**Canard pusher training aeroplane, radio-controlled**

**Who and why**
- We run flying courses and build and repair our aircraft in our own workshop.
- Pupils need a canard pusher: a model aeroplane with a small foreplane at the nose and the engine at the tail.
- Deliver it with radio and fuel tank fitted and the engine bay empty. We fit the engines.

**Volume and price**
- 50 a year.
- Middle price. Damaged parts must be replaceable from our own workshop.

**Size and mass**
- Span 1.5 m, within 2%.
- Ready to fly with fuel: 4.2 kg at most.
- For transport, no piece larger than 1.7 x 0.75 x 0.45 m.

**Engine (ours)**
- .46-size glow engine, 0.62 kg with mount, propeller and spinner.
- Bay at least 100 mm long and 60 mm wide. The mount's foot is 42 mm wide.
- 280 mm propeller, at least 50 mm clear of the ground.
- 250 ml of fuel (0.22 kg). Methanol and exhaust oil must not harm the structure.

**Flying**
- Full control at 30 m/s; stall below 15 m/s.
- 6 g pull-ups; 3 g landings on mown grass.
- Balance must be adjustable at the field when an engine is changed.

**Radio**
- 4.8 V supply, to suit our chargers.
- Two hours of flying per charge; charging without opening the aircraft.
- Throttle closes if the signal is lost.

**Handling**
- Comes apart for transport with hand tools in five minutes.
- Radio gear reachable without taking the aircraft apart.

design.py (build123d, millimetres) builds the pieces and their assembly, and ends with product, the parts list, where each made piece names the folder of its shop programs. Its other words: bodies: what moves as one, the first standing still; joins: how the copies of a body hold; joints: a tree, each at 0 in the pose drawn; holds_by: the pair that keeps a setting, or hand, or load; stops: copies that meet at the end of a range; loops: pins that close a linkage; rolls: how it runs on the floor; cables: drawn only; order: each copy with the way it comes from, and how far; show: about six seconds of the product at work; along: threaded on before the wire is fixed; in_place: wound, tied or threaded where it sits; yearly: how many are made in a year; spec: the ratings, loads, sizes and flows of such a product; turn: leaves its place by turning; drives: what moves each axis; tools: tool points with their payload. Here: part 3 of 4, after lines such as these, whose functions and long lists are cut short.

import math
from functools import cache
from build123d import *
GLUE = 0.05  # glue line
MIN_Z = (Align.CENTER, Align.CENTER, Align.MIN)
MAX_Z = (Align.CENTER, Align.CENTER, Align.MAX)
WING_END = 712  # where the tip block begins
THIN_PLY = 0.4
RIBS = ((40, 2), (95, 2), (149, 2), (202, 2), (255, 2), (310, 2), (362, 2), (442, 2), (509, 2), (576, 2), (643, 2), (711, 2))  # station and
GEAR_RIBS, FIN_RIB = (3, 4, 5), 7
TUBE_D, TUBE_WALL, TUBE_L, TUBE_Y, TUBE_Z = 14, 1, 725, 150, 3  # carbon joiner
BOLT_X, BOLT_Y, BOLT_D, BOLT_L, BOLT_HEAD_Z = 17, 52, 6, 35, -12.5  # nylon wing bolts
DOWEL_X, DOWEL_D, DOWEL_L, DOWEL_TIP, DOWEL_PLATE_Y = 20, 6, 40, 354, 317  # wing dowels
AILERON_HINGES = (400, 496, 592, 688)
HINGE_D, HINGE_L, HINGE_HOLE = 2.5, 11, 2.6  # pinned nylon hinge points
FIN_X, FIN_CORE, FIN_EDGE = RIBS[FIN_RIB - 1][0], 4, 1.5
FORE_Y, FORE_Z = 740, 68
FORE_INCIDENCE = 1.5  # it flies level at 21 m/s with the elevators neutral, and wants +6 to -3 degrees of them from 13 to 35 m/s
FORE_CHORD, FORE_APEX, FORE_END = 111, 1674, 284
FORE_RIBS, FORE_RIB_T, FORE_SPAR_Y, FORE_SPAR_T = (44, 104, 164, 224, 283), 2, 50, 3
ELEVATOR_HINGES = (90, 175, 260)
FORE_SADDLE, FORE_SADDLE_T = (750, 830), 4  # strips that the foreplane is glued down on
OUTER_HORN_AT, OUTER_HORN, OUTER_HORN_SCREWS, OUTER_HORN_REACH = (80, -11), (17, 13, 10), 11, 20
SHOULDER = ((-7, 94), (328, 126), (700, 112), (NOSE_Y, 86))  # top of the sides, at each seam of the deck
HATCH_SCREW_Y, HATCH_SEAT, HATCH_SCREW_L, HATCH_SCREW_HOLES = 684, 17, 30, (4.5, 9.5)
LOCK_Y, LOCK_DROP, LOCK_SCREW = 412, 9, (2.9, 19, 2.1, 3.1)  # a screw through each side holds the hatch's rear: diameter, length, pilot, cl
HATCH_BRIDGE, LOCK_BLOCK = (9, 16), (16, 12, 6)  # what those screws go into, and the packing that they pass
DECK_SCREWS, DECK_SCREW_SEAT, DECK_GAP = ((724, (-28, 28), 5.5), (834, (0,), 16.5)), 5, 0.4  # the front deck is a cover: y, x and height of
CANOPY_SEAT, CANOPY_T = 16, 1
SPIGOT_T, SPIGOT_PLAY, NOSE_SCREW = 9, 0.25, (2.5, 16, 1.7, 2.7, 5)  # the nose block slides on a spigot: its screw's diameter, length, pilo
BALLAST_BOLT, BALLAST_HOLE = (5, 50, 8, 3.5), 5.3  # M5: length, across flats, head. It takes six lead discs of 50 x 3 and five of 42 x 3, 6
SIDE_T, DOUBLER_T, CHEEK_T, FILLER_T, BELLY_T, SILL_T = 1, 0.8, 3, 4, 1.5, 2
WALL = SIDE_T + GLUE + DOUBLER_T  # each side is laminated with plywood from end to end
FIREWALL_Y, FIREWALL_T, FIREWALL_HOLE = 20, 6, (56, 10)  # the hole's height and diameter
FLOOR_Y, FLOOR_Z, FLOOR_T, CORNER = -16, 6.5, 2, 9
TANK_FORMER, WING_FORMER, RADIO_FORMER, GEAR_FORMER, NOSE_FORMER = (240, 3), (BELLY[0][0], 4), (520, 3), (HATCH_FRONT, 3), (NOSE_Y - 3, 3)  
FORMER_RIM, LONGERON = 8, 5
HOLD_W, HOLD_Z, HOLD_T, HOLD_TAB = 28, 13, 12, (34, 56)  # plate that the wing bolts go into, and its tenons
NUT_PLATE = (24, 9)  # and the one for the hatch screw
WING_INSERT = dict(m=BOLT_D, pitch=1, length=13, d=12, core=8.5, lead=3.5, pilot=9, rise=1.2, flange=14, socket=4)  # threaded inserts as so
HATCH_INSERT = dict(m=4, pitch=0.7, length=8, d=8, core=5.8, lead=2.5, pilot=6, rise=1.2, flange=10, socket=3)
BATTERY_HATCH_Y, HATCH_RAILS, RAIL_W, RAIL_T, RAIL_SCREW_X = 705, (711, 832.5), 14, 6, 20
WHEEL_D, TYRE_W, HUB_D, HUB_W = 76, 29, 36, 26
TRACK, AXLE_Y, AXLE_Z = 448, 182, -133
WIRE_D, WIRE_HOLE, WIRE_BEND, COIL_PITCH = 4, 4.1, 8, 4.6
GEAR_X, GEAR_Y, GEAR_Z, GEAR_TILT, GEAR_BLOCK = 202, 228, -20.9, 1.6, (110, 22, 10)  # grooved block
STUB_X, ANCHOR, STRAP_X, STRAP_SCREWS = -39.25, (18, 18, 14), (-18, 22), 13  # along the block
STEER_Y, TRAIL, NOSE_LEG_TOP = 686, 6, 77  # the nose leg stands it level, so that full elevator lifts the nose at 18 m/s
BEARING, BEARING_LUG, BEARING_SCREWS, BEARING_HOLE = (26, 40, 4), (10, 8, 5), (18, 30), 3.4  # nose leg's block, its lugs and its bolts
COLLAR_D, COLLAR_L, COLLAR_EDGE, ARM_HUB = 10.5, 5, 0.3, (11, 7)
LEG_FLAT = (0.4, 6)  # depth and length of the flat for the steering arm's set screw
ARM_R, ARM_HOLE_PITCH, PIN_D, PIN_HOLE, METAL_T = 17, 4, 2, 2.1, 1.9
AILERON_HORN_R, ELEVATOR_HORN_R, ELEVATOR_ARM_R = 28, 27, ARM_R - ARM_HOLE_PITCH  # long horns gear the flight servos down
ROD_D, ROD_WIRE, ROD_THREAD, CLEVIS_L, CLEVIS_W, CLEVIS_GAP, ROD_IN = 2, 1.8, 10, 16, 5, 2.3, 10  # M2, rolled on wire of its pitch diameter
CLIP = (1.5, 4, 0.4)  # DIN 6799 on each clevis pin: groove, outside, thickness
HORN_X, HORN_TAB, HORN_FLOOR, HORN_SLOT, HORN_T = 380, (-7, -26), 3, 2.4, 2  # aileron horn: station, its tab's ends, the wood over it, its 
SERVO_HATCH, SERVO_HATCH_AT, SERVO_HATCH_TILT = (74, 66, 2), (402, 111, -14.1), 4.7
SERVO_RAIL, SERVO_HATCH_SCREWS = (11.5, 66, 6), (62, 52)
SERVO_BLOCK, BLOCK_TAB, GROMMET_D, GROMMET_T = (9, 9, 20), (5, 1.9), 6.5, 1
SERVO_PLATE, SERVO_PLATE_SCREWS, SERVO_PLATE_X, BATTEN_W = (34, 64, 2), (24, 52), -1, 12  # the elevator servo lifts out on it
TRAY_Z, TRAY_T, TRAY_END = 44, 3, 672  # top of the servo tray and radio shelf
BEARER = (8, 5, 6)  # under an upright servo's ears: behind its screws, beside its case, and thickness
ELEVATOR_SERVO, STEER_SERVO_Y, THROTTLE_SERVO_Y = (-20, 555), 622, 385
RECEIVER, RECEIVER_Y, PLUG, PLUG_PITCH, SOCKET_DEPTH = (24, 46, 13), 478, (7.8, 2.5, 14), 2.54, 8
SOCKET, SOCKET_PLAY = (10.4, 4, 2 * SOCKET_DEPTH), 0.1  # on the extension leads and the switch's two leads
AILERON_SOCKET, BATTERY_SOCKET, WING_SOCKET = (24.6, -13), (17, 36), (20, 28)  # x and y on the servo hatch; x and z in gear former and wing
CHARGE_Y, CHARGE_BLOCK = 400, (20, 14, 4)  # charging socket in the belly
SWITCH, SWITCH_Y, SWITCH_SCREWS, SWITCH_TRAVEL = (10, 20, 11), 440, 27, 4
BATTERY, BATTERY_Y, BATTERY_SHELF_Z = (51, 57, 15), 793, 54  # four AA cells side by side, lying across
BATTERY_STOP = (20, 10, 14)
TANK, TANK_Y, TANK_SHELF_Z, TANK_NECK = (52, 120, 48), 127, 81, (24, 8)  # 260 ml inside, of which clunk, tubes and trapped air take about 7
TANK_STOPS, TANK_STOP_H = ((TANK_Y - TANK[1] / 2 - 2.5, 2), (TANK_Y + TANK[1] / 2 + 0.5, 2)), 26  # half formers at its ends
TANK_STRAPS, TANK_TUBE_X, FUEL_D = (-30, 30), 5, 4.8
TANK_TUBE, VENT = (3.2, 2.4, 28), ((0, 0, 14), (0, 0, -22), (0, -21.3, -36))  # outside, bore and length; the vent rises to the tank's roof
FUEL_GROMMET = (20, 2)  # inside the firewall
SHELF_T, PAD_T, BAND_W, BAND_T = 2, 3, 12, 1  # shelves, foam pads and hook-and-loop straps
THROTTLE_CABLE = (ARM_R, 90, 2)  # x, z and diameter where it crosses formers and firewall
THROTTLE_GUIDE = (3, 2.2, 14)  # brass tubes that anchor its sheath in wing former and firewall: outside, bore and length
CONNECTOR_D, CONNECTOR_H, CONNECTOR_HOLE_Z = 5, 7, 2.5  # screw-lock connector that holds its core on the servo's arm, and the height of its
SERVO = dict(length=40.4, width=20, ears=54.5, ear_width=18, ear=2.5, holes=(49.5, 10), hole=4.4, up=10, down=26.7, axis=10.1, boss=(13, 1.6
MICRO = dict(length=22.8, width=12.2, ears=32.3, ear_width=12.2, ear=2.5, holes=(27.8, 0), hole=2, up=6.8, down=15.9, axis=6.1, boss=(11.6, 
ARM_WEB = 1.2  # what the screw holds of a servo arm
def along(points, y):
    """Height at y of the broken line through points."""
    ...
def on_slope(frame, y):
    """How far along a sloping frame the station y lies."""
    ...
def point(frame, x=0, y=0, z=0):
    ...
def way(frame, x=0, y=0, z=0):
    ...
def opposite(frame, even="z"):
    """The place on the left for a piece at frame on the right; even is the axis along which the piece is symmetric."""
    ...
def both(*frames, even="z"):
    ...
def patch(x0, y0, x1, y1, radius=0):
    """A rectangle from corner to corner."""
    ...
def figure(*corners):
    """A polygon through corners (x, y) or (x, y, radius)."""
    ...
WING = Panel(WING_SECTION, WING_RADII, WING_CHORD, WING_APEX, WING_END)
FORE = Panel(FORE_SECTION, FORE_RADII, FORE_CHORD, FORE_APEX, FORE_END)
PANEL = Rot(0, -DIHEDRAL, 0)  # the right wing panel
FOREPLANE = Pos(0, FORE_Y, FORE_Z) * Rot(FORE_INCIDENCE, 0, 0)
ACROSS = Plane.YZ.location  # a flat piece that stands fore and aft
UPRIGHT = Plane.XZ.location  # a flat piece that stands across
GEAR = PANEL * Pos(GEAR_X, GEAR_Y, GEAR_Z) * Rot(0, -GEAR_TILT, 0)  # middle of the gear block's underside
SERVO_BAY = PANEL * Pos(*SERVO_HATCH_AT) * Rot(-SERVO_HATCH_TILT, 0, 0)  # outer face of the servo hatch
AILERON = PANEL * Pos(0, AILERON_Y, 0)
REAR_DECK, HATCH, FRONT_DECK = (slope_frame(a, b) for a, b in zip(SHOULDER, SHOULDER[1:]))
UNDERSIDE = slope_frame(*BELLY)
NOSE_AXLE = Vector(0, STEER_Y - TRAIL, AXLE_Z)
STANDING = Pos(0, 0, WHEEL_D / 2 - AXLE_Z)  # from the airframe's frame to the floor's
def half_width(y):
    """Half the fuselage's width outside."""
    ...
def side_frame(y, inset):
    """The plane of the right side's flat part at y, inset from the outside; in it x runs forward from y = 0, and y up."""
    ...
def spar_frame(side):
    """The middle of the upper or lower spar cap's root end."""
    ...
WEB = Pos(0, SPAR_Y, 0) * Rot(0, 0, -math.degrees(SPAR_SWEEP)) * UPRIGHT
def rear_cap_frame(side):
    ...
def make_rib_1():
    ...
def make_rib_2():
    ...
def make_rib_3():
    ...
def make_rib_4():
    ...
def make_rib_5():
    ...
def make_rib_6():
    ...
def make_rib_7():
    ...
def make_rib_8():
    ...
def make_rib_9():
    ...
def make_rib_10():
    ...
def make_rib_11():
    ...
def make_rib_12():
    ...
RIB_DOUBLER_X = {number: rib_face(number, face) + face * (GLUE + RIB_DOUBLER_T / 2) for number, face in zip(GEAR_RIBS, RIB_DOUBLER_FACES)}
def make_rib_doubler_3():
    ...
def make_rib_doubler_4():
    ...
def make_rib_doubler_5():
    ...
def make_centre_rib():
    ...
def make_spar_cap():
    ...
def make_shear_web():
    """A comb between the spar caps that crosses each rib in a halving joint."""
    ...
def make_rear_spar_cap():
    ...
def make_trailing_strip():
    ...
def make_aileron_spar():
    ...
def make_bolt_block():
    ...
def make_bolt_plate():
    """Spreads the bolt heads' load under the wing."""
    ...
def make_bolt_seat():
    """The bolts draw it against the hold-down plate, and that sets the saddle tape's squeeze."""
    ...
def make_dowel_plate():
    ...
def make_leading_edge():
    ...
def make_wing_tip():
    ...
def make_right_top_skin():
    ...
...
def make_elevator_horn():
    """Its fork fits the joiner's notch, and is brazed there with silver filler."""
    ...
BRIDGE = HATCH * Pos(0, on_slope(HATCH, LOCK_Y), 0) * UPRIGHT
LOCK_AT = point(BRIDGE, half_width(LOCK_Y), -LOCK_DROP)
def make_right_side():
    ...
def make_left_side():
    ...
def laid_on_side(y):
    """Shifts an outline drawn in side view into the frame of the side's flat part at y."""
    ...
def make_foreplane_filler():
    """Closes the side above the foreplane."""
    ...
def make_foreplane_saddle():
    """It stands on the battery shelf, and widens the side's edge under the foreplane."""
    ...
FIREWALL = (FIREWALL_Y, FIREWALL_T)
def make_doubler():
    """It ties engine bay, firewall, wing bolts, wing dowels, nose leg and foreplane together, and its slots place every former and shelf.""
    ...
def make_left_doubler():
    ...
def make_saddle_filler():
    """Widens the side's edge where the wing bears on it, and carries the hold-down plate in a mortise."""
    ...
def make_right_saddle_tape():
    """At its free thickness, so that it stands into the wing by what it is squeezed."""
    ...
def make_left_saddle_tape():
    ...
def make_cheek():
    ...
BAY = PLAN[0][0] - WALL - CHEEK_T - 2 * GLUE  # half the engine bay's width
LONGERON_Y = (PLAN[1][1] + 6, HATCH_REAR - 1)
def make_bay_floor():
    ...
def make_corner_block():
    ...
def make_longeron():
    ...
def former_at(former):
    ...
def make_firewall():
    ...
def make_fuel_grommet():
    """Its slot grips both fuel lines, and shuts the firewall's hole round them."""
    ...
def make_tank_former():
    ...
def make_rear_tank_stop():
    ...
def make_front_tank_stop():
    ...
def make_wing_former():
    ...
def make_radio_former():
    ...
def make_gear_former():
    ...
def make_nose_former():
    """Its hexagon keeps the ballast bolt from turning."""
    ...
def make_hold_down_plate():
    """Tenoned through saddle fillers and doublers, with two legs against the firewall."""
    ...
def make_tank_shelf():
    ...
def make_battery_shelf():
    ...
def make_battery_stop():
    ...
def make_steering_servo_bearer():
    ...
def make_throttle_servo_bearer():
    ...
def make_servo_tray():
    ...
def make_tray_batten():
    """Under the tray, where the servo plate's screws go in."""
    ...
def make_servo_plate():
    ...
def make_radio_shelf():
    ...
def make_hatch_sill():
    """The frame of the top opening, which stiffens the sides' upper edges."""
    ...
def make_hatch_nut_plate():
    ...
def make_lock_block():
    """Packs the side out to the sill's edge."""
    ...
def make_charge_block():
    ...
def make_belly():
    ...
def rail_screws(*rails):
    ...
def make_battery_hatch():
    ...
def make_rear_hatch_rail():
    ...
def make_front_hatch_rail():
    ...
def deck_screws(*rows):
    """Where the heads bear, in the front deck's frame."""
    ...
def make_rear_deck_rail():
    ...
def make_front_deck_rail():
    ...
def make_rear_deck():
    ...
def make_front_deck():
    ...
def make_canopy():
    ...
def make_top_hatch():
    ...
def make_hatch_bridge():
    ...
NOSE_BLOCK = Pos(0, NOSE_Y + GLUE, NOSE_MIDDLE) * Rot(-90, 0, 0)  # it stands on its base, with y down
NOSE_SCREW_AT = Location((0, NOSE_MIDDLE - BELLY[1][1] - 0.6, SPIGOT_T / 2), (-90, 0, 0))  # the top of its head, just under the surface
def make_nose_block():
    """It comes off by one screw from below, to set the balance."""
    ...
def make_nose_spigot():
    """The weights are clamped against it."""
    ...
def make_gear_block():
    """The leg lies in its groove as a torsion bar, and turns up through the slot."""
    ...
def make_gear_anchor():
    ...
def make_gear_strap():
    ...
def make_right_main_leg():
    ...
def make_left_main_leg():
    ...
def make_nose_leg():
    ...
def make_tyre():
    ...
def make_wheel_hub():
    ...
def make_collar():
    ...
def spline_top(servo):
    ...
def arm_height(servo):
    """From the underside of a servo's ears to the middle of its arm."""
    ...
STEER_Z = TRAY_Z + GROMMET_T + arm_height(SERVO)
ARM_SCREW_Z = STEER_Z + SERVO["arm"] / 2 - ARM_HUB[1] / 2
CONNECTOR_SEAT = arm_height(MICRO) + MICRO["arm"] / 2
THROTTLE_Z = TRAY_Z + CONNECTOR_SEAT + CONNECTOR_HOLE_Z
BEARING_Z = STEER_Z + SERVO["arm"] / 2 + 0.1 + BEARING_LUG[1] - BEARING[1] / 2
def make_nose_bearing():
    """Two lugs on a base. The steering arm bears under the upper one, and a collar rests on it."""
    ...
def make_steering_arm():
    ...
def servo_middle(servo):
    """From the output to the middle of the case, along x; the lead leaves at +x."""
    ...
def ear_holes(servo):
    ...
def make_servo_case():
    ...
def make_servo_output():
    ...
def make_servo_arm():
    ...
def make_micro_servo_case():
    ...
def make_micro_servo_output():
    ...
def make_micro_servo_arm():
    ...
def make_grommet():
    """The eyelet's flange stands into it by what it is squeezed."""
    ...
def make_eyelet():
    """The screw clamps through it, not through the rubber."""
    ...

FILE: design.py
def make_hinge_fork():
    """The fixed half of a hinge point; its pin lies on x."""
    with BuildPart() as part:
        with BuildSketch():
            add(figure((0, -HINGE_D / 2), (HINGE_D / 2, -HINGE_D / 2, HINGE_D / 2 - 0.1), (HINGE_D / 2, HINGE_L - 1), (0.5, HINGE_L), (0, HINGE_L)))
        revolve(axis=Axis.Y)
        Box(0.9, 3, 4, mode=Mode.SUBTRACT)
        Cylinder(0.35, 4, rotation=(0, 90, 0), mode=Mode.SUBTRACT)
    return part.part


def make_hinge_tongue():
    with BuildPart() as part:
        with BuildSketch():
            add(figure((0, -1.5), (HINGE_D / 2, -1.5), (HINGE_D / 2, 1 - HINGE_L), (0.5, -HINGE_L), (0, -HINGE_L)))
        revolve(axis=Axis.Y)
        with BuildSketch(Plane.YZ):
            with Locations((-1, 0)):
                SlotCenterToCenter(2, 2)
        extrude(amount=0.4, both=True)
        Cylinder(0.3, 2.2, rotation=(0, 90, 0))
    return part.part


def make_clevis():
    """Its pin lies on z, and the rod is screwed in along x."""
    with BuildPart() as part:
        with BuildSketch():
            with Locations((ROD_IN / 2, 0)):
                SlotCenterToCenter(ROD_IN, 4.6)
        extrude(amount=CLEVIS_W / 2, both=True)
        with Locations((ROD_IN, 0)):
            Cylinder(2, CLEVIS_L - ROD_IN, rotation=(0, 90, 0), align=MIN_Z)
        Box(15, 10, CLEVIS_GAP, mode=Mode.SUBTRACT)
        Hole(PIN_HOLE / 2)
        with Locations((ROD_IN - 1, 0)):
            Cylinder(ROD_D / 2, CLEVIS_L, rotation=(0, 90, 0), align=MIN_Z, mode=Mode.SUBTRACT)  # M2
    return part.part


def lying_servo(floor, x, y):
    """A servo on its side on a floor, with its arm at x, its output at y, its case to the right and its lead aft."""
    return floor * Plane((x + arm_height(SERVO), y, SERVO_LIFT), (0, -1, 0), (-1, 0, 0)).location


def rod_lean(run, rise, longer):
    """The slope of a rod between two levers that stand square to it. Their pivots are run and rise apart, and one is longer."""
    return math.degrees(math.atan2(rise, run) + math.asin(longer / math.hypot(run, rise)))


def upright_servo(y, lift):
    return Pos(0, y, TRAY_Z + lift) * Rot(0, 0, -90)


AILERON_SERVO = lying_servo(SERVO_BAY * Pos(0, 0, SERVO_HATCH[2]), HORN_X - SERVO_HATCH_AT[0], servo_middle(SERVO))
PITCH_SERVO = lying_servo(Pos(0, 0, TRAY_Z + SERVO_PLATE[2]), *ELEVATOR_SERVO)
SERVO_PLATE_AT = (SERVO_PLATE_X, ELEVATOR_SERVO[1] - servo_middle(SERVO))
STEER_SERVO, THROTTLE_SERVO = upright_servo(STEER_SERVO_Y, GROMMET_T), upright_servo(THROTTLE_SERVO_Y, 0)
ELEVATOR_LEAN = rod_lean(FORE_Y - PITCH_SERVO.position.Y, FORE_Z - PITCH_SERVO.position.Z, ELEVATOR_HORN_R - ELEVATOR_ARM_R)
AILERON_LEAN = rod_lean(*tuple((AILERON.inverse() * AILERON_SERVO).position)[1:], AILERON_HORN_R - ARM_R)
ELEVATOR_EYE = tuple(Vector(0, ELEVATOR_HORN_R).rotate(Axis.Z, ELEVATOR_LEAN - FORE_INCIDENCE))[:2]
AILERON_EYE = tuple(Vector(0, -AILERON_HORN_R).rotate(Axis.Z, AILERON_LEAN))[:2]
AILERON_ARM = AILERON_SERVO * Rot(0, 0, 180 - SERVO_HATCH_TILT - AILERON_LEAN)
PITCH_ARM = PITCH_SERVO * Rot(0, 0, -ELEVATOR_LEAN)
ELEVATOR_HORN = FOREPLANE * Pos(ELEVATOR_SERVO[0], 0, 0) * ACROSS
AILERON_HORN = AILERON * Pos(HORN_X, 0, 0) * ACROSS
STEERING_ARM = Pos(0, STEER_Y, STEER_Z) * Rot(180, 0, 0)


def link(arm, radius, horn):
    """A pushrod's frame at the servo arm's pin, with x toward the horn's pin, and its length between the pins."""
    start = point(arm, 0, radius, arm_height(SERVO))
    return Plane(start, horn - start, way(arm, z=1)).location, (horn - start).length


AILERON_LINK = link(AILERON_ARM, ARM_R, point(AILERON_HORN, *AILERON_EYE))
ELEVATOR_LINK = link(PITCH_ARM, ELEVATOR_ARM_R, point(ELEVATOR_HORN, *ELEVATOR_EYE))
STEERING_LINK = link(STEER_SERVO, ARM_R, point(STEERING_ARM, ARM_R))


def pushrod(length):
    with BuildPart() as part:
        with Locations((ROD_IN, 0)):
            Cylinder(ROD_WIRE / 2, length - 2 * ROD_IN, rotation=(0, 90, 0), align=MIN_Z)
        with Locations((ROD_IN, 0), (length - ROD_IN - ROD_THREAD, 0)):
            Cylinder(ROD_D / 2, ROD_THREAD, rotation=(0, 90, 0), align=MIN_Z)
    return part.part


def make_aileron_pushrod():
    return pushrod(AILERON_LINK[1])


def make_elevator_pushrod():
    return pushrod(ELEVATOR_LINK[1])


def make_steering_pushrod():
    return pushrod(STEERING_LINK[1])


# ======================================================================== Radio and tank
SOCKET_Y = -RECEIVER[1] / 2 + 10.5  # middle of the receiver's six sockets
PLUG_Y = [SOCKET_Y + (k - 2.5) * PLUG_PITCH for k in range(6)]


def make_receiver():
    floor = RECEIVER[2] - SOCKET_DEPTH
    with BuildPart() as part:
        with BuildSketch():
            RectangleRounded(*RECEIVER[:2], 3)
        extrude(amount=RECEIVER[2])
        with Locations((0, SOCKET_Y, floor)):
            Box(PLUG[0] + 0.2, 6 * PLUG_PITCH + 0.2, SOCKET_DEPTH, align=MIN_Z, mode=Mode.SUBTRACT)
            with GridLocations(PLUG_PITCH, PLUG_PITCH, 3, 6):
                Cylinder(0.4, 6, align=MIN_Z)
        with Locations(*[(PLUG[0] / 2 + 0.4, y + 0.7, floor) for y in PLUG_Y]):  # keyways
            Box(1, 1, SOCKET_DEPTH, align=MIN_Z, mode=Mode.SUBTRACT)
    return part.part


def make_plug():
    with BuildPart() as part:
        Box(*PLUG, align=MIN_Z)
        with Locations((PLUG[0] / 2 + 0.3, 0.7)):
            Box(0.8, 0.8, PLUG[2], align=MIN_Z)
        with GridLocations(PLUG_PITCH, 0, 3, 1):
            Cylinder(0.4, 7, align=MIN_Z, mode=Mode.SUBTRACT)
    return part.part


def make_socket():
    """The plug's tip rests on z = 0."""
    with BuildPart() as part:
        Box(*SOCKET)
        Box(PLUG[0] + 0.2, PLUG[1] + 0.2, SOCKET_DEPTH, align=MIN_Z, mode=Mode.SUBTRACT)
        with Locations((PLUG[0] / 2 + 0.4, 0.7)):  # keyway
            Box(1, 1, SOCKET_DEPTH, align=MIN_Z, mode=Mode.SUBTRACT)
        with GridLocations(PLUG_PITCH, 0, 3, 1):
            Cylinder(0.4, 6, align=MIN_Z)
    return part.part


def make_switch_case():
    """As fitted, the slider is at the rear end of its slot: on."""
    with BuildPart() as part:
        Box(*SWITCH, align=MIN_Z)
        Box(SWITCH[0], SWITCH_SCREWS + 6, 2.5, align=MIN_Z)
        Box(4.2, 4 + SWITCH_TRAVEL, 2, align=MIN_Z, mode=Mode.SUBTRACT)
        with Locations((0, 0, 1)):
            Box(7.2, 10.4 + SWITCH_TRAVEL, 3.1, align=MIN_Z, mode=Mode.SUBTRACT)
        with GridLocations(0, SWITCH_SCREWS, 1, 2):
            Hole(1)  # M2
    return part.part


def make_switch_slider():
    with BuildPart() as part:
        with Locations((0, -SWITCH_TRAVEL / 2, 1)):
            Box(7, 10, 3, align=MIN_Z)
            Box(4, 4, 7, align=MAX_Z)
    return part.part


def make_battery():
    with BuildPart() as part:
        with BuildSketch(Plane.YZ):
            RectangleRounded(*BATTERY[1:], 7)
        extrude(amount=BATTERY[0] / 2, both=True)
    return part.part


def make_tank():
    """A blown bottle with its neck forward."""
    width, length, height = TANK
    with BuildPart() as part:
        for inset, mode in ((0, Mode.ADD), (1, Mode.SUBTRACT)):
            with BuildPart(mode=mode) as shell:
                Box(width - 2 * inset, length - 2 * inset, height - 2 * inset)
                fillet(shell.edges(), 9 - inset)
                with Locations((0, length / 2 - 2, 0)):
                    Cylinder(TANK_NECK[0] / 2 - 2 * inset, TANK_NECK[1] + 2, rotation=(-90, 0, 0), align=MIN_Z)
    return part.part


def make_tank_stopper():
    with BuildPart() as part:
        Cylinder(TANK_NECK[0] / 2 - 2, TANK_NECK[1], align=MAX_Z)
        Cylinder(TANK_NECK[0] / 2, 2, align=MIN_Z)
        with GridLocations(2 * TANK_TUBE_X, 0, 2, 1):
            Hole(TANK_TUBE[0] / 2)
    return part.part


def make_tank_tube():
    outside, bore, length = TANK_TUBE
    with BuildPart() as part:
        Cylinder(outside / 2, length)
        Hole(bore / 2)
    return part.part


def make_tank_vent():
    with BuildPart() as part:
        with BuildSketch(Plane(VENT[0])):
            Circle(TANK_TUBE[0] / 2)
            Circle(TANK_TUBE[1] / 2, mode=Mode.SUBTRACT)
        sweep(path=wire_path(VENT, 12))
    return part.part


def make_tank_clunk():
    with BuildPart() as part:
        Cylinder(4.5, 10, align=MAX_Z)
        fillet(part.edges().filter_by(GeomType.CIRCLE), 2)
        Cylinder(1.6, 6, align=MIN_Z)
        Hole(1)
    return part.part


def pad(width, length):
    with BuildPart() as part:
        with BuildSketch():
            RectangleRounded(width, length, 3)
        extrude(amount=PAD_T / 2, both=True)
    return part.part


def make_tank_pad():
    return pad(TANK[0] - 8, TANK[1] - 24)


def make_battery_pad():
    return pad(BATTERY[0] - 6, BATTERY[1])


def make_receiver_pad():
    return pad(RECEIVER[0] - 2, RECEIVER[1])


def band(width, height, shelf, corner):
    """A strap through a shelf and round what lies on its pad; z = 0 is the shelf's far face."""
    with BuildPart() as part:
        with BuildSketch(Plane.XZ):
            for out, mode in ((BAND_T, Mode.ADD), (0, Mode.SUBTRACT)):
                x, top = width / 2 + out, shelf + PAD_T + height + out
                add(figure((-x, -out, 0.4 + out), (x, -out, 0.4 + out), (x, top, corner + out), (-x, top, corner + out)), mode=mode)
        extrude(amount=BAND_W / 2, both=True)
    return part.part


def make_tank_strap():
    return band(TANK[0], TANK[2], SHELF_T, 9)


def make_battery_strap():
    return band(BATTERY[0], BATTERY[2], SHELF_T, 0.1)


def make_receiver_strap():
    return band(RECEIVER[0], RECEIVER[2], TRAY_T, 0.1)


# ======================================================================== Standard parts
def rod(diameter, length, edge, bore=0):
    with BuildPart() as part:
        Cylinder(diameter / 2, length, align=MIN_Z)
        if edge:
            chamfer(part.edges().filter_by(GeomType.CIRCLE), edge)
        if bore:
            Hole(bore / 2)
    return part.part


def make_wing_tube():
    return rod(TUBE_D, TUBE_L, 0.3, TUBE_D - 2 * TUBE_WALL)


def make_wing_dowel():
    return rod(DOWEL_D, DOWEL_L, 1)


def make_throttle_guide():
    outside, bore, length = THROTTLE_GUIDE
    return rod(outside, length, 0, bore)


CLIP_Z = -CLEVIS_W / 2 - 0.1 - CLIP[2]


def make_clevis_pin():
    """Head and clip lie on the two sides of the clevis."""
    top, tip = CLEVIS_W / 2, CLIP_Z - 0.8
    with BuildPart() as part:
        with BuildSketch(Plane.XZ):
            add(figure((0, tip), (PIN_D / 2 - 0.3, tip), (PIN_D / 2, tip + 0.3), (PIN_D / 2, top), (1.8, top), (1.8, top + 0.6), (0, top + 0.6)))
            add(patch(CLIP[0] / 2, CLIP_Z, PIN_D, CLIP_Z + CLIP[2] + 0.05), mode=Mode.SUBTRACT)
        revolve(axis=Axis.Z)
    return part.part


def make_clevis_clip():
    groove, outside, thick = CLIP
    with BuildPart() as part:
        with BuildSketch():
            Circle(outside / 2)
            Circle(groove / 2, mode=Mode.SUBTRACT)
            Rectangle(outside, 0.85 * groove, align=(Align.MIN, Align.CENTER), mode=Mode.SUBTRACT)
        extrude(amount=thick)
    return part.part

CONNECTOR_CLIP_Z = -MICRO["arm"] - 0.1 - CLIP[2]


def make_cable_connector():
    """Its pin swivels in the servo's arm over a clip, and a set screw pinches the cable's core in the hole along x."""
    barrel, tip = CONNECTOR_D / 2, CONNECTOR_CLIP_Z - 0.8
    with BuildPart() as part:
        with BuildSketch(Plane.XZ):
            add(figure((0, tip), (PIN_D / 2 - 0.3, tip), (PIN_D / 2, tip + 0.3), (PIN_D / 2, 0), (barrel, 0), (barrel, CONNECTOR_H), (0, CONNECTOR_H)))
            add(patch(CLIP[0] / 2, CONNECTOR_CLIP_Z, PIN_D, CONNECTOR_CLIP_Z + CLIP[2] + 0.05), mode=Mode.SUBTRACT)
        revolve(axis=Axis.Z)
        with Locations((0, 0, CONNECTOR_HOLE_Z)):
            Cylinder(PIN_HOLE / 2, 2 * CONNECTOR_D, rotation=(0, 90, 0), mode=Mode.SUBTRACT)
            Cylinder(1.5, CONNECTOR_H, align=MIN_Z, mode=Mode.SUBTRACT)  # M3
    return part.part


def make_connector_clip():
    return make_clevis_clip()


def make_servo_washer():
    return rod(6, 0.5, 0, 2.7)


def make_axle_washer():
    return rod(9, 0.8, 0, 4.3)


def make_bearing_washer():
    return rod(7, 0.5, 0, 3.2)


def make_ballast_washer():
    return rod(10, 1, 0, 5.3)


def screw(diameter, length, head, height, tip, socket=0):
    """A pan or button head screw: with a hexagon socket of that width, or else a cross recess."""
    r = diameter / 2
    with BuildPart() as part:
        with BuildSketch(Plane.XZ):
            add(figure((0, -length), (tip[0] / 2, -length), (r, tip[1] - length), (r, 0), (head / 2, 0), (head / 2, height, 0.6 * height), (0, height)))
        revolve(axis=Axis.Z)
        with BuildSketch(Plane.XY.offset(height)):
            if socket:
                RegularPolygon(socket / 2, 6, major_radius=False)
            else:
                Rectangle(0.5 * head, 0.14 * head)
                Rectangle(0.14 * head, 0.5 * head)
        extrude(amount=-0.6 * height, mode=Mode.SUBTRACT)
    return part.part


def make_servo_screw():
    return screw(2.2, 13, 4.2, 1.8, (0.4, 1.8))


def make_strap_screw():
    return screw(2.2, 9.5, 4.2, 1.8, (0.4, 1.8))


def make_micro_servo_screw():
    return screw(MICRO["hole"], 10, 3.8, 1.7, (0.4, 1.6))


def make_plate_screw():
    return make_strap_screw()


def make_cover_screw():
    return screw(2.2, 6.5, 4.2, 1.8, (0.4, 1.8))


def make_rear_deck_screw():
    return make_servo_screw()


def make_front_deck_screw():
    return screw(2.2, 22, 4.2, 1.8, (0.4, 1.8))


def make_lock_screw():
    return screw(*LOCK_SCREW[:2], 5.5, 2.4, (0.6, 2.3))


def make_outer_horn_screw():
    return screw(2, 10, 4, 1.6, (1.5, 0.25))


def make_nose_screw():
    diameter, length, _, _, head = NOSE_SCREW
    with BuildPart() as part:
        with BuildSketch(Plane.XZ):
            add(figure((0, -length), (0.1, -length), (diameter / 2, 3 - length), (diameter / 2, (diameter - head) / 2), (head / 2, 0), (0, 0)))
        revolve(axis=Axis.Z)
        with BuildSketch():
            Rectangle(0.5 * head, 0.14 * head)
            Rectangle(0.14 * head, 0.5 * head)
        extrude(amount=-1, mode=Mode.SUBTRACT)
    return part.part


def make_ballast_bolt():
    diameter, length, flats, head = BALLAST_BOLT
    with BuildPart() as part:
        Cylinder(diameter / 2, length, align=MAX_Z)
        chamfer(part.edges().sort_by(Axis.Z)[0], 0.6)
        with BuildSketch():
            RegularPolygon(flats / 2, 6, major_radius=False)
        extrude(amount=head)
    return part.part


def make_switch_screw():
    return screw(2, 4, 4, 1.6, (1.5, 0.25))


def make_servo_arm_screw():
    return screw(3, 5, 5.6, 2.4, (2.3, 0.35))


def make_micro_arm_screw():
    return screw(2, 4, 4, 1.6, (1.5, 0.25))


def make_bearing_screw():
    return screw(3, 12, 5.6, 2.4, (2.3, 0.35))


def make_hatch_screw():
    return screw(4, HATCH_SCREW_L, 7.6, 2.2, (3.1, 0.5), 2.5)


def make_wing_bolt():
    return screw(BOLT_D, BOLT_L, 12, 4.6, (4.8, 0.6))


def set_screw(length):
    with BuildPart() as part:
        Cylinder(1.5, length, align=MAX_Z)
        chamfer(part.edges().sort_by(Axis.Z)[0], 0.35)
        with BuildSketch():
            RegularPolygon(0.75, 6, major_radius=False)
        extrude(amount=-1.2, mode=Mode.SUBTRACT)
    return part.part


def make_collar_screw():
    return set_screw(3)


def make_connector_screw():
    return make_collar_screw()


def make_arm_screw():
    return set_screw(4)


def make_clevis_nut():
    with BuildPart() as part:
        with BuildSketch():
            RegularPolygon(2, 6, major_radius=False)
        extrude(amount=1.6)
        Hole(ROD_D / 2)
    return part.part


def lock_nut(diameter, flats, hexagon, height):
    with BuildPart() as part:
        with BuildSketch():
            RegularPolygon(flats / 2, 6, major_radius=False)
        extrude(amount=hexagon)
        Cylinder(flats / 2 - 0.25, height, align=MIN_Z)
        Hole(diameter / 2)
    return part.part


def make_bearing_nut():
    return lock_nut(3, 5.5, 2.4, 4)


def make_ballast_nut():
    return lock_nut(BALLAST_BOLT[0], BALLAST_BOLT[2], 4.7, 6.2)


def wood_insert(size):
    """Its flange lies on z = 0, and its coarse outer thread cuts its way down into the wood."""
    core, outer, rise, low = size["core"] / 2, size["d"] / 2, size["rise"], size["rise"] - size["length"]
    with BuildPart() as part:
        with BuildSketch(Plane.XZ):
            add(figure((0, low), (core, low), (outer, low + 1), (outer, 0), (size["flange"] / 2, 0), (size["flange"] / 2, rise), (0, rise)))
        revolve(axis=Axis.Z)
        Hole(size["m"] / 2)
        with BuildSketch(Plane.XY.offset(rise)):
            RegularPolygon(size["m"] / 2 + 0.1, 6, major_radius=False)
        extrude(amount=-size["socket"], mode=Mode.SUBTRACT)
    return part.part


def make_wing_insert():
    return wood_insert(WING_INSERT)


def make_hatch_insert():
    return wood_insert(HATCH_INSERT)


# ======================================================================== Places
TURNED_OVER = Rot(180, 0, 0)
FORWARD = Rot(-90, 0, 0)
UP, DOWN, AHEAD, AFT, RIGHT, LEFT = (0, 0, 1), (0, 0, -1), (0, 1, 0), (0, -1, 0), (1, 0, 0), (-1, 0, 0)
UNDER_TRAY = Pos(0, 0, TRAY_Z - TRAY_T - BEARER[2] / 2)
PANELS, SKINS = both(PANEL), both(PANEL, even="x")
AILERON_HINGE_PLACES = both(*[AILERON * Pos(x, 0, 0) for x in AILERON_HINGES], even="x")
ELEVATOR_HINGE_PLACES = both(*[FOREPLANE * Pos(x, 0, 0) for x in ELEVATOR_HINGES], even="x")
SERVOS = [*both(AILERON_SERVO, even="y"), PITCH_SERVO, STEER_SERVO]
SERVO_ARMS = [*both(AILERON_ARM, even="x"), PITCH_ARM, STEER_SERVO]
EARS = [servo * hole for servo in SERVOS for hole in ear_holes(SERVO)]
LINKS = [AILERON_LINK, (opposite(AILERON_LINK[0], "y"), AILERON_LINK[1]), ELEVATOR_LINK, STEERING_LINK]
CLEVISES = [place for frame, length in LINKS for place in (frame, frame * Pos(length, 0, 0) * Rot(0, 0, 180))]
WHEELS = [Plane(centre, (0, -1, 0), (side, 0, 0)).location for centre, side in (((TRACK / 2, AXLE_Y, AXLE_Z), 1), ((-TRACK / 2, AXLE_Y, AXLE_Z), -1), (NOSE_AXLE, 1))]  # z toward the leg
NOSE_BEARING = Pos(0, GEAR_FORMER[0], BEARING_Z) * UPRIGHT
BEARING_BOLTS = [NOSE_BEARING * place for place in GridLocations(*BEARING_SCREWS, 2, 2)]
COLLARS = [*(wheel * Pos(0, 0, -HUB_W / 2 - COLLAR_L / 2 - 0.1) for wheel in WHEELS), Pos(0, STEER_Y, BEARING_Z + BEARING[1] / 2 + COLLAR_L / 2 + GLUE) * Rot(0, 0, -90)]
GUIDES = [Pos(ARM_R, y + (thick - THROTTLE_GUIDE[2]) / 2, z) * FORWARD for (y, thick), z in (((FIREWALL_Y, FIREWALL_T), THROTTLE_CABLE[1]), (WING_FORMER, THROTTLE_Z))]
CONNECTOR = THROTTLE_SERVO * Pos(0, ARM_R, CONNECTOR_SEAT)
PLATE_SCREWS = [Pos(*SERVO_PLATE_AT, TRAY_Z + SERVO_PLATE[2]) * place for place in GridLocations(*SERVO_PLATE_SCREWS, 2, 2)]
CHARGE_AT = UNDERSIDE * Pos(0, on_slope(UNDERSIDE, CHARGE_Y), 0)
SOCKETS = [
    *both(SERVO_BAY * Plane((*AILERON_SOCKET, SERVO_HATCH[2] + SOCKET[0] / 2), UP, AFT).location, even="y"),
    Plane((BATTERY_SOCKET[0], GEAR_FORMER[0] + SOCKET_DEPTH, BATTERY_SOCKET[1]), UP, AHEAD).location,
    *(Plane((side * WING_SOCKET[0], WING_FORMER[0], WING_SOCKET[1]), RIGHT, AFT).location for side in (1, -1)),
    CHARGE_AT * Pos(0, 0, SOCKET_DEPTH) * TURNED_OVER,
]
OUTER_HORNS = [FOREPLANE * Pos(side * OUTER_HORN_AT[0], 0, 0) for side in (1, -1)]
DECK_SCREW_PLACES = [FRONT_DECK * Pos(*place) for place in deck_screws(*DECK_SCREWS)]
LOCKS = both(Plane(LOCK_AT, way(HATCH, y=1), RIGHT).location, even="x")
SWITCH_AT = UNDERSIDE * Pos(0, on_slope(UNDERSIDE, SWITCH_Y), BELLY_T)
HATCH_SCREW = HATCH * Pos(0, on_slope(HATCH, HATCH_SCREW_Y), 0)
RECEIVER_AT = Pos(0, RECEIVER_Y, TRAY_Z + PAD_T)
PLUGS = [RECEIVER_AT * Pos(0, y, RECEIVER[2] - SOCKET_DEPTH) for y in PLUG_Y]
BATTERY_AT = Pos(0, BATTERY_Y, BATTERY_SHELF_Z - PAD_T - BATTERY[2] / 2)
TANK_AT = Pos(0, TANK_Y, TANK_SHELF_Z - PAD_T - TANK[2] / 2)
STOPPER = TANK_AT * Pos(0, TANK[1] / 2 + TANK_NECK[1], 0) * FORWARD
CLUNK = TANK_AT * Pos(TANK_TUBE_X, 22 - TANK[1] / 2, 5.5 - TANK[2] / 2) * FORWARD


def rib_places(number):
    return both(PANEL * Pos(RIBS[number - 1][0], 0, 0) * ACROSS)


def fore_rib_places(number):
    return both(FOREPLANE * Pos(FORE_RIBS[number - 1], 0, 0) * ACROSS)


def block_places(servo):
    """The two blocks behind the ears of a lying servo."""
    foot = servo * Pos(servo_middle(SERVO), -SERVO_LIFT, -GROMMET_T - SERVO_BLOCK[1] / 2)
    return [foot * Rot(0, turn, 0) * Pos(BLOCK_PITCH / 2, 0, 0) for turn in (0, 180)]


def doubler_places(number):
    return both(PANEL * Pos(RIB_DOUBLER_X[number], 0, 0) * ACROSS)


def longeron_frame():
    start, end = (point(REAR_DECK, half_width(y) - WALL - GLUE - LONGERON / 2, on_slope(REAR_DECK, y), -LONGERON / 2 - GLUE) for y in LONGERON_Y)
    return Plane(start, end - start, way(REAR_DECK, z=1)).location


if __name__ == "__main__":
    def copies_of(piece, places):
        return [place * piece for place in places]

    assembly = Compound(children=[
        make_right_side(),  # Right side-1
        make_left_side(),  # Left side-1
        make_doubler(),  # Doubler-1
        make_left_doubler(),  # Left doubler-1
        *copies_of(make_saddle_filler(), both(side_frame(BOLT_Y, WALL + GLUE + FILLER_T / 2))),  # Saddle filler
        make_right_saddle_tape(),  # Right saddle tape-1
        make_left_saddle_tape(),  # Left saddle tape-1
        *copies_of(make_longeron(), both(longeron_frame())),  # Longeron
        *copies_of(make_cheek(), both(side_frame(0, WALL + GLUE + CHEEK_T / 2))),  # Cheek
        *copies_of(make_corner_block(), both(Pos(BAY, FIREWALL_Y - GLUE, (along(SHOULDER, FIREWALL_Y - CORNER) + FLOOR_Z + FLOOR_T) / 2))),  # Corner block
        Pos(0, 0, FLOOR_Z + FLOOR_T / 2) * make_bay_floor(),  # Bay floor-1
        former_at(FIREWALL) * make_firewall(),  # Firewall-1
        former_at(TANK_STOPS[0]) * make_rear_tank_stop(),  # Rear tank stop-1
        former_at(TANK_STOPS[1]) * make_front_tank_stop(),  # Front tank stop-1
        former_at(TANK_FORMER) * make_tank_former(),  # Tank former-1
        former_at(WING_FORMER) * make_wing_former(),  # Wing former-1
        former_at(RADIO_FORMER) * make_radio_former(),  # Radio former-1
        former_at(GEAR_FORMER) * make_gear_former(),  # Gear former-1
        former_at(NOSE_FORMER) * make_nose_former(),  # Nose former-1
        Pos(0, 0, HOLD_Z + HOLD_T / 2) * make_hold_down_plate(),  # Hold-down plate-1
        *copies_of(make_wing_insert(), both(Pos(BOLT_X, BOLT_Y, HOLD_Z + HOLD_T), even="x")),  # Wing insert
        Pos(0, 0, TANK_SHELF_Z + SHELF_T / 2) * make_tank_shelf(),  # Tank shelf-1
        Pos(0, 0, TRAY_Z - TRAY_T / 2) * make_radio_shelf(),  # Radio shelf-1
        Pos(0, 0, TRAY_Z - TRAY_T / 2) * make_servo_tray(),  # Servo tray-1
        *copies_of(make_tray_batten(), [UNDER_TRAY * Pos(*SERVO_PLATE_AT) * place for place in GridLocations(0, SERVO_PLATE_SCREWS[1], 1, 2)]),  # Tray batten
        Pos(*SERVO_PLATE_AT, TRAY_Z + SERVO_PLATE[2] / 2) * make_servo_plate(),  # Servo plate-1
        UNDER_TRAY * make_steering_servo_bearer(),  # Steering servo bearer-1
        UNDER_TRAY * make_throttle_servo_bearer(),  # Throttle servo bearer-1
        Pos(0, 0, BATTERY_SHELF_Z + SHELF_T / 2) * make_battery_shelf(),  # Battery shelf-1
        *copies_of(make_battery_stop(), [Pos(0, BATTERY_Y + side * ((BATTERY[1] + BATTERY_STOP[1]) / 2 + 0.5), BATTERY_SHELF_Z) for side in (1, -1)]),  # Battery stop
        HATCH * Pos(0, 0, -SILL_T / 2) * make_hatch_sill(),  # Hatch sill-1
        HATCH_SCREW * Pos(0, 0, -SILL_T - NUT_PLATE[1] / 2) * make_hatch_nut_plate(),  # Hatch nut plate-1
        HATCH_SCREW * Pos(0, 0, -SILL_T - NUT_PLATE[1]) * TURNED_OVER * make_hatch_insert(),  # Hatch insert-1
        UNDERSIDE * Pos(0, 0, BELLY_T / 2) * make_belly(),  # Belly-1
        CHARGE_AT * Pos(0, 0, BELLY_T + CHARGE_BLOCK[2] / 2) * make_charge_block(),  # Charge block-1
        UNDERSIDE * Pos(0, 0, BELLY_T + RAIL_T / 2) * make_rear_hatch_rail(),  # Rear hatch rail-1
        UNDERSIDE * Pos(0, 0, BELLY_T + RAIL_T / 2) * make_front_hatch_rail(),  # Front hatch rail-1
        UNDERSIDE * Pos(0, 0, BELLY_T / 2) * make_battery_hatch(),  # Battery hatch-1
        *copies_of(make_foreplane_filler(), both(side_frame(FORE_Y, (SIDE_T + DOUBLER_T) / 2) * laid_on_side(FORE_Y + FORE_SPAR_Y))),  # Foreplane filler
        *copies_of(make_foreplane_saddle(), both(side_frame(FORE_Y, WALL + GLUE + FORE_SADDLE_T / 2) * laid_on_side(FORE_Y + FORE_SPAR_Y))),  # Foreplane saddle
        FRONT_DECK * Pos(0, 0, -RAIL_T / 2) * make_rear_deck_rail(),  # Rear deck rail-1
        FRONT_DECK * Pos(0, 0, -RAIL_T / 2) * make_front_deck_rail(),  # Front deck rail-1
        REAR_DECK * make_rear_deck(),  # Rear deck-1
        FRONT_DECK * make_front_deck(),  # Front deck-1
        *copies_of(make_rear_deck_screw(), DECK_SCREW_PLACES[:2]),  # Rear deck screw
        DECK_SCREW_PLACES[2] * make_front_deck_screw(),  # Front deck screw-1
        NOSE_BLOCK * make_nose_block(),  # Nose block-1
        NOSE_BLOCK * make_nose_spigot(),  # Nose spigot-1
        NOSE_BLOCK * NOSE_SCREW_AT * make_nose_screw(),  # Nose screw-1
        NOSE_BLOCK * TURNED_OVER * make_ballast_bolt(),  # Ballast bolt-1
        NOSE_BLOCK * Pos(0, 0, SPIGOT_T) * make_ballast_washer(),  # Ballast washer-1
        NOSE_BLOCK * Pos(0, 0, SPIGOT_T + 1) * make_ballast_nut(),  # Ballast nut-1
        HATCH * make_top_hatch(),  # Top hatch-1
        HATCH * Pos(0, 0, CANOPY_SEAT + 2 * GLUE) * make_canopy(),  # Canopy-1
        BRIDGE * make_hatch_bridge(),  # Hatch bridge-1
        *copies_of(make_lock_block(), [lock * Pos(0, 0, -WALL - 2 * GLUE - LOCK_BLOCK[2] / 2) for lock in LOCKS]),  # Lock block
        *copies_of(make_lock_screw(), LOCKS),  # Lock screw
        HATCH_SCREW * Pos(0, 0, HATCH_SEAT) * make_hatch_screw(),  # Hatch screw-1

        Pos(-TUBE_L / 2, TUBE_Y, TUBE_Z) * Rot(0, 90, 0) * make_wing_tube(),  # Wing tube-1
        ACROSS * make_centre_rib(),  # Centre rib-1
        *copies_of(make_rib_1(), rib_places(1)),  # Rib 1
        *copies_of(make_rib_2(), rib_places(2)),  # Rib 2
        *copies_of(make_rib_3(), rib_places(3)),  # Rib 3
        *copies_of(make_rib_4(), rib_places(4)),  # Rib 4
        *copies_of(make_rib_5(), rib_places(5)),  # Rib 5
        *copies_of(make_rib_6(), rib_places(6)),  # Rib 6
        *copies_of(make_rib_7(), rib_places(7)),  # Rib 7
        *copies_of(make_rib_8(), rib_places(8)),  # Rib 8
        *copies_of(make_rib_9(), rib_places(9)),  # Rib 9
        *copies_of(make_rib_10(), rib_places(10)),  # Rib 10
        *copies_of(make_rib_11(), rib_places(11)),  # Rib 11
        *copies_of(make_rib_12(), rib_places(12)),  # Rib 12
        *copies_of(make_rib_doubler_3(), doubler_places(3)),  # Rib doubler 3
        *copies_of(make_rib_doubler_4(), doubler_places(4)),  # Rib doubler 4
        *copies_of(make_rib_doubler_5(), doubler_places(5)),  # Rib doubler 5
        *copies_of(make_spar_cap(), both(PANEL * spar_frame(1), PANEL * spar_frame(-1))),  # Spar cap
        *copies_of(make_shear_web(), both(PANEL * WEB)),  # Shear web
        *copies_of(make_rear_spar_cap(), both(PANEL * rear_cap_frame(1), PANEL * rear_cap_frame(-1))),  # Rear spar cap
        *copies_of(make_trailing_strip(), PANELS),  # Trailing strip
        *copies_of(make_aileron_spar(), PANELS),  # Aileron spar
        *copies_of(make_leading_edge(), both(PANEL * WING.nose_plane().location, even="y")),  # Leading edge
        *copies_of(make_wing_tip(), both(PANEL * Pos(WING_END + GLUE, 0, 0))),  # Wing tip
        SKINS[0] * make_right_top_skin(),  # Right top skin-1
        SKINS[1] * make_left_top_skin(),  # Left top skin-1
        SKINS[0] * make_right_inner_skin(),  # Right inner skin-1
        SKINS[1] * make_left_inner_skin(),  # Left inner skin-1
        SKINS[0] * make_right_outer_skin(),  # Right outer skin-1
        SKINS[1] * make_left_outer_skin(),  # Left outer skin-1
        make_top_bandage(),  # Top bandage-1
        make_bottom_bandage(),  # Bottom bandage-1
        *copies_of(make_bolt_block(), PANELS),  # Bolt block
        make_bolt_plate(),  # Bolt plate-1
        make_bolt_seat(),  # Bolt seat-1
        *copies_of(make_wing_bolt(), both(Pos(BOLT_X, BOLT_Y, BOLT_HEAD_Z) * TURNED_OVER, even="x")),  # Wing bolt
        *copies_of(make_dowel_plate(), both(PANEL * Pos(0, DOWEL_PLATE_Y, 0) * UPRIGHT)),  # Dowel plate
        *copies_of(make_wing_dowel(), both(PANEL * Pos(DOWEL_X, DOWEL_TIP - DOWEL_L, 0) * FORWARD, even="x")),  # Wing dowel
        *copies_of(make_fin(), rib_places(FIN_RIB)),  # Fin
        *copies_of(make_fin_skin(), [fin * Pos(0, 0, side * (FIN_CORE + THIN_PLY) / 2) for fin in rib_places(FIN_RIB) for side in (1, -1)]),  # Fin skin
        AILERON * make_right_aileron(),  # Right aileron-1
        opposite(AILERON, "x") * make_left_aileron(),  # Left aileron-1
        *copies_of(make_aileron_top_skin(), both(AILERON * AILERON_TOP * Pos(0, 0, THIN_PLY / 2))),  # Aileron top skin
        *copies_of(make_aileron_bottom_skin(), both(AILERON * AILERON_UNDER * Pos(0, 0, -THIN_PLY / 2))),  # Aileron bottom skin
        *copies_of(make_aileron_horn(), both(AILERON_HORN)),  # Aileron horn
        *copies_of(make_hinge_fork(), AILERON_HINGE_PLACES + ELEVATOR_HINGE_PLACES),  # Hinge fork
        *copies_of(make_hinge_tongue(), AILERON_HINGE_PLACES + ELEVATOR_HINGE_PLACES),  # Hinge tongue
        *copies_of(make_servo_rail(), both(*[SERVO_BAY * Rot(0, 0, turn) * Pos(RAIL_X, 0, SERVO_HATCH[2] + SERVO_RAIL[2] / 2) for turn in (180, 0)])),  # Servo rail
        *copies_of(make_servo_hatch(), both(SERVO_BAY * Pos(0, 0, SERVO_HATCH[2] / 2))),  # Servo hatch

        FOREPLANE * ACROSS * make_foreplane_centre_rib(),  # Foreplane centre rib-1
        *copies_of(make_foreplane_rib_1(), fore_rib_places(1)),  # Foreplane rib 1
        *copies_of(make_foreplane_rib_2(), fore_rib_places(2)),  # Foreplane rib 2
        *copies_of(make_foreplane_rib_3(), fore_rib_places(3)),  # Foreplane rib 3
        *copies_of(make_foreplane_rib_4(), fore_rib_places(4)),  # Foreplane rib 4
        *copies_of(make_foreplane_rib_5(), fore_rib_places(5)),  # Foreplane rib 5
        FOREPLANE * Pos(0, FORE_SPAR_Y, 0) * UPRIGHT * make_foreplane_spar(),  # Foreplane spar-1
        FOREPLANE * make_foreplane_centre_spar(),  # Foreplane centre spar-1
        *copies_of(make_elevator_spar(), both(FOREPLANE)),  # Elevator spar
        *copies_of(make_foreplane_leading_edge(), both(FOREPLANE * FORE.nose_plane().location, even="y")),  # Foreplane leading edge
        *copies_of(make_foreplane_skin_a(), [FOREPLANE, FOREPLANE * Rot(0, 180, 0)]),  # Foreplane skin A
        *copies_of(make_foreplane_skin_b(), [FOREPLANE, FOREPLANE * Rot(0, 180, 0)]),  # Foreplane skin B
        *copies_of(make_foreplane_bandage(), [FOREPLANE, FOREPLANE * Rot(0, 180, 0)]),  # Foreplane bandage
        *copies_of(make_foreplane_tip(), both(FOREPLANE * Pos(FORE_END + GLUE, 0, 0))),  # Foreplane tip
        *copies_of(make_elevator(), both(FOREPLANE)),  # Elevator
        FOREPLANE * make_elevator_joiner(),  # Elevator joiner-1
        ELEVATOR_HORN * make_elevator_horn(),  # Elevator horn-1
        *copies_of(make_outer_horn_plate(), OUTER_HORNS),  # Outer horn plate
        *copies_of(make_outer_horn(), [horn * Rot(0, 180, 0) for horn in OUTER_HORNS]),  # Outer horn
        *copies_of(make_outer_horn_screw(), both(*[FOREPLANE * Pos(x, y, -OUTER_HORN_FACE) * TURNED_OVER for x, y in OUTER_HORN_HOLES], even="x")),  # Outer horn screw

        *copies_of(make_gear_block(), both(GEAR, even="y")),  # Gear block
        *copies_of(make_gear_anchor(), both(GEAR * Pos(STUB_X, 0, GEAR_BLOCK[2]), even="y")),  # Gear anchor
        *copies_of(make_gear_strap(), both(*[GEAR * Pos(x, 0, -METAL_T / 2) for x in STRAP_X])),  # Gear strap
        *copies_of(make_strap_screw(), both(*[GEAR * Pos(x, side * STRAP_SCREWS / 2, -METAL_T) * TURNED_OVER for x in STRAP_X for side in (1, -1)], even="x")),  # Strap screw
        make_right_main_leg(),  # Right main leg-1
        make_left_main_leg(),  # Left main leg-1
        make_nose_leg(),  # Nose leg-1
        *copies_of(make_tyre(), WHEELS),  # Tyre
        *copies_of(make_wheel_hub(), WHEELS),  # Wheel hub
        *copies_of(make_axle_washer(), [wheel * Pos(0, 0, HUB_W / 2 + 0.1) for wheel in WHEELS]),  # Axle washer
        *copies_of(make_collar(), COLLARS),  # Collar
        *copies_of(make_collar_screw(), [collar * Pos(WIRE_D / 2 + 3, 0, 0) * Rot(0, 90, 0) for collar in COLLARS]),  # Collar screw
        NOSE_BEARING * make_nose_bearing(),  # Nose bearing-1
        *copies_of(make_bearing_screw(), [bolt * Pos(0, 0, BEARING[2]) for bolt in BEARING_BOLTS]),  # Bearing screw
        *copies_of(make_bearing_washer(), [bolt * Pos(0, 0, -GEAR_FORMER[1]) * TURNED_OVER for bolt in BEARING_BOLTS]),  # Bearing washer
        *copies_of(make_bearing_nut(), [bolt * Pos(0, 0, -GEAR_FORMER[1] - 0.5) * TURNED_OVER for bolt in BEARING_BOLTS]),  # Bearing nut
        STEERING_ARM * make_steering_arm(),  # Steering arm-1

        Pos(0, STEER_Y - WIRE_D / 2 + LEG_FLAT[0] - 4, ARM_SCREW_Z) * Rot(90, 0, 0) * make_arm_screw(),  # Arm screw-1

        *copies_of(make_servo_case(), SERVOS),  # Servo case
        *copies_of(make_servo_output(), SERVO_ARMS),  # Servo output
        *copies_of(make_servo_arm(), SERVO_ARMS),  # Servo arm
        *copies_of(make_servo_arm_screw(), [arm * Pos(0, 0, spline_top(SERVO) + ARM_WEB) for arm in SERVO_ARMS]),  # Servo arm screw
        *copies_of(make_grommet(), EARS),  # Grommet
        *copies_of(make_eyelet(), [ear * Pos(0, 0, -GROMMET_T) for ear in EARS]),  # Eyelet
        *copies_of(make_servo_washer(), [ear * Pos(0, 0, SERVO["ear"] + GROMMET_T) for ear in EARS]),  # Servo washer
        *copies_of(make_servo_screw(), [ear * Pos(0, 0, SERVO["ear"] + GROMMET_T + 0.5) for ear in EARS]),  # Servo screw
        *copies_of(make_servo_block(), [*both(*block_places(AILERON_SERVO)), *block_places(PITCH_SERVO)]),  # Servo block
        THROTTLE_SERVO * make_micro_servo_case(),  # Micro servo case-1
        THROTTLE_SERVO * make_micro_servo_output(),  # Micro servo output-1
        THROTTLE_SERVO * make_micro_servo_arm(),  # Micro servo arm-1
        THROTTLE_SERVO * Pos(0, 0, spline_top(MICRO) + ARM_WEB) * make_micro_arm_screw(),  # Micro arm screw-1
        CONNECTOR * make_cable_connector(),  # Cable connector-1
        CONNECTOR * Pos(0, 0, CONNECTOR_CLIP_Z) * make_connector_clip(),  # Connector clip-1
        CONNECTOR * Pos(0, 0, CONNECTOR_HOLE_Z + THROTTLE_CABLE[2] / 2 + 3) * make_connector_screw(),  # Connector screw-1
        *copies_of(make_cover_screw(), [*both(*[SERVO_BAY * place * TURNED_OVER for place in GridLocations(*SERVO_HATCH_SCREWS, 2, 2)], even="x"), *(UNDERSIDE * Pos(*place) * TURNED_OVER for place in rail_screws(*HATCH_RAILS))]),  # Cover screw
        *copies_of(make_plate_screw(), PLATE_SCREWS),  # Plate screw
        *copies_of(make_micro_servo_screw(), [THROTTLE_SERVO * hole * Pos(0, 0, MICRO["ear"]) for hole in ear_holes(MICRO)]),  # Micro servo screw
        *copies_of(make_throttle_guide(), GUIDES),  # Throttle guide
        *copies_of(make_aileron_pushrod(), [frame for frame, length in LINKS[:2]]),  # Aileron pushrod
        ELEVATOR_LINK[0] * make_elevator_pushrod(),  # Elevator pushrod-1
        STEERING_LINK[0] * make_steering_pushrod(),  # Steering pushrod-1
        *copies_of(make_clevis(), CLEVISES),  # Clevis
        *copies_of(make_clevis_nut(), [clevis * Pos(CLEVIS_L, 0, 0) * Rot(0, 90, 0) for clevis in CLEVISES]),  # Clevis nut
        *copies_of(make_clevis_pin(), CLEVISES),  # Clevis pin
        *copies_of(make_clevis_clip(), [clevis * Pos(0, 0, CLIP_Z) for clevis in CLEVISES]),  # Clevis clip

        RECEIVER_AT * make_receiver(),  # Receiver-1
        RECEIVER_AT * Pos(0, 0, -PAD_T / 2) * make_receiver_pad(),  # Receiver pad-1
        RECEIVER_AT * Pos(0, RECEIVER[1] / 4, -PAD_T - TRAY_T) * make_receiver_strap(),  # Receiver strap-1
        *copies_of(make_plug(), PLUGS + SOCKETS[:-1]),  # Plug
        *copies_of(make_socket(), SOCKETS),  # Socket
        SWITCH_AT * make_switch_case(),  # Switch case-1
        SWITCH_AT * make_switch_slider(),  # Switch slider-1
        *copies_of(make_switch_screw(), [SWITCH_AT * Pos(0, side * SWITCH_SCREWS / 2, -BELLY_T) * TURNED_OVER for side in (1, -1)]),  # Switch screw
        BATTERY_AT * make_battery(),  # Battery-1
        Pos(0, BATTERY_Y, BATTERY_SHELF_Z - PAD_T / 2) * make_battery_pad(),  # Battery pad-1
        Pos(0, BATTERY_Y, BATTERY_SHELF_Z + SHELF_T) * TURNED_OVER * make_battery_strap(),  # Battery strap-1
        TANK_AT * make_tank(),  # Tank-1
        STOPPER * make_tank_stopper(),  # Tank stopper-1
        STOPPER * Pos(TANK_TUBE_X, 0, 0) * make_tank_tube(),  # Tank tube-1
        STOPPER * Pos(-TANK_TUBE_X, 0, 0) * make_tank_vent(),  # Tank vent-1
        Pos(0, FIREWALL_Y + FIREWALL_T + FUEL_GROMMET[1] / 2, FIREWALL_HOLE[0]) * UPRIGHT * make_fuel_grommet(),  # Fuel grommet-1
        CLUNK * make_tank_clunk(),  # Tank clunk-1
        Pos(0, TANK_Y, TANK_SHELF_Z - PAD_T / 2) * make_tank_pad(),  # Tank pad-1
        *copies_of(make_tank_strap(), [Pos(0, TANK_Y + y, TANK_SHELF_Z + SHELF_T) * TURNED_OVER for y in TANK_STRAPS]),  # Tank strap
    ])
    assembly.move(STANDING)


# ======================================================================== Product
def spot(*p):
    """A point of the airframe, as it stands on the floor."""
    return [round(v, 4) for v in point(STANDING, *Vector(*p))]


def aim(*v):
    return [round(c, 6) for c in way(STANDING, *Vector(*v))]


def of(piece, *numbers):
    return [f"{piece}-{n}" for n in numbers or (1,)]


def span(piece, first, last):
    return of(piece, *range(first, last + 1))


def joined(kind, copy, *others):
    return [[copy, other, kind] for other in others]


def put(copies, direction=None, travel=60):
    return {"put": copies, **({"from": aim(Vector(direction).normalized()), "travel": travel} if direction else {})}


def group(name, steps, direction, travel=60):
    """Built aside, then put on as one."""
    return [{"group": name, "steps": steps}, put([f"@{name}"], direction, travel)]


def made(material, finish, *names):
    return {name: {"folder": name.lower().replace(" ", "_").replace("-", "_"), "material": material, "finish": finish} for name in names}


def thread(male, d, pitch, start, end):
    return {"male": male, "d": d, "pitch": pitch, "from": list(start), "to": list(end)}


def bought(name, material, finish, grams, **more):
    return {"bought": name, "material": material, "finish": finish, "grams": grams, **more}


def bought_insert(size, grams):
    m, low = size["m"], size["rise"] - size["length"]
    threads = [thread(False, m, size["pitch"], (0, 0, low), (0, 0, size["rise"] - size["socket"])), thread(True, size["d"], -size["lead"], (0, 0, 0), (0, 0, low))]
    return bought(f"self-tapping flanged insert for wood M{m}, {size['d']} x {size['length']}", "zinc alloy", "zinc", grams, threads=threads)


def hinge(name, on, moves, frame, axis, throw=None):
    return {"name": name, "type": "hinge", "on": on, "moves": moves, "at": spot(frame.position), "axis": aim(way(frame, *axis)), **({"range": [-throw, throw]} if throw else {})}


def cable(diameter, finish, *corners, starts_on="frame"):
    """A run through corners, each bent at more than three diameters."""
    corners, radius = [Vector(c) for c in corners], max(3.1 * diameter, 4.5)
    marks = [(corners[0], corners[1] - corners[0])]
    for a, b, c in zip(corners, corners[1:], corners[2:]):
        before, after = (b - a).normalized(), (c - b).normalized()
        back = radius * math.tan(math.radians(before.get_angle(after)) / 2) if before.get_angle(after) > 45 else radius
        marks += [(b - before * back, before), (b + after * back, after)]
    marks.append((corners[-1], corners[-1] - corners[-2]))
    return {"d": diameter, "finish": finish, "through": [[starts_on if k == 0 else "frame", spot(p), aim(v.normalized())] for k, (p, v) in enumerate(marks)]}
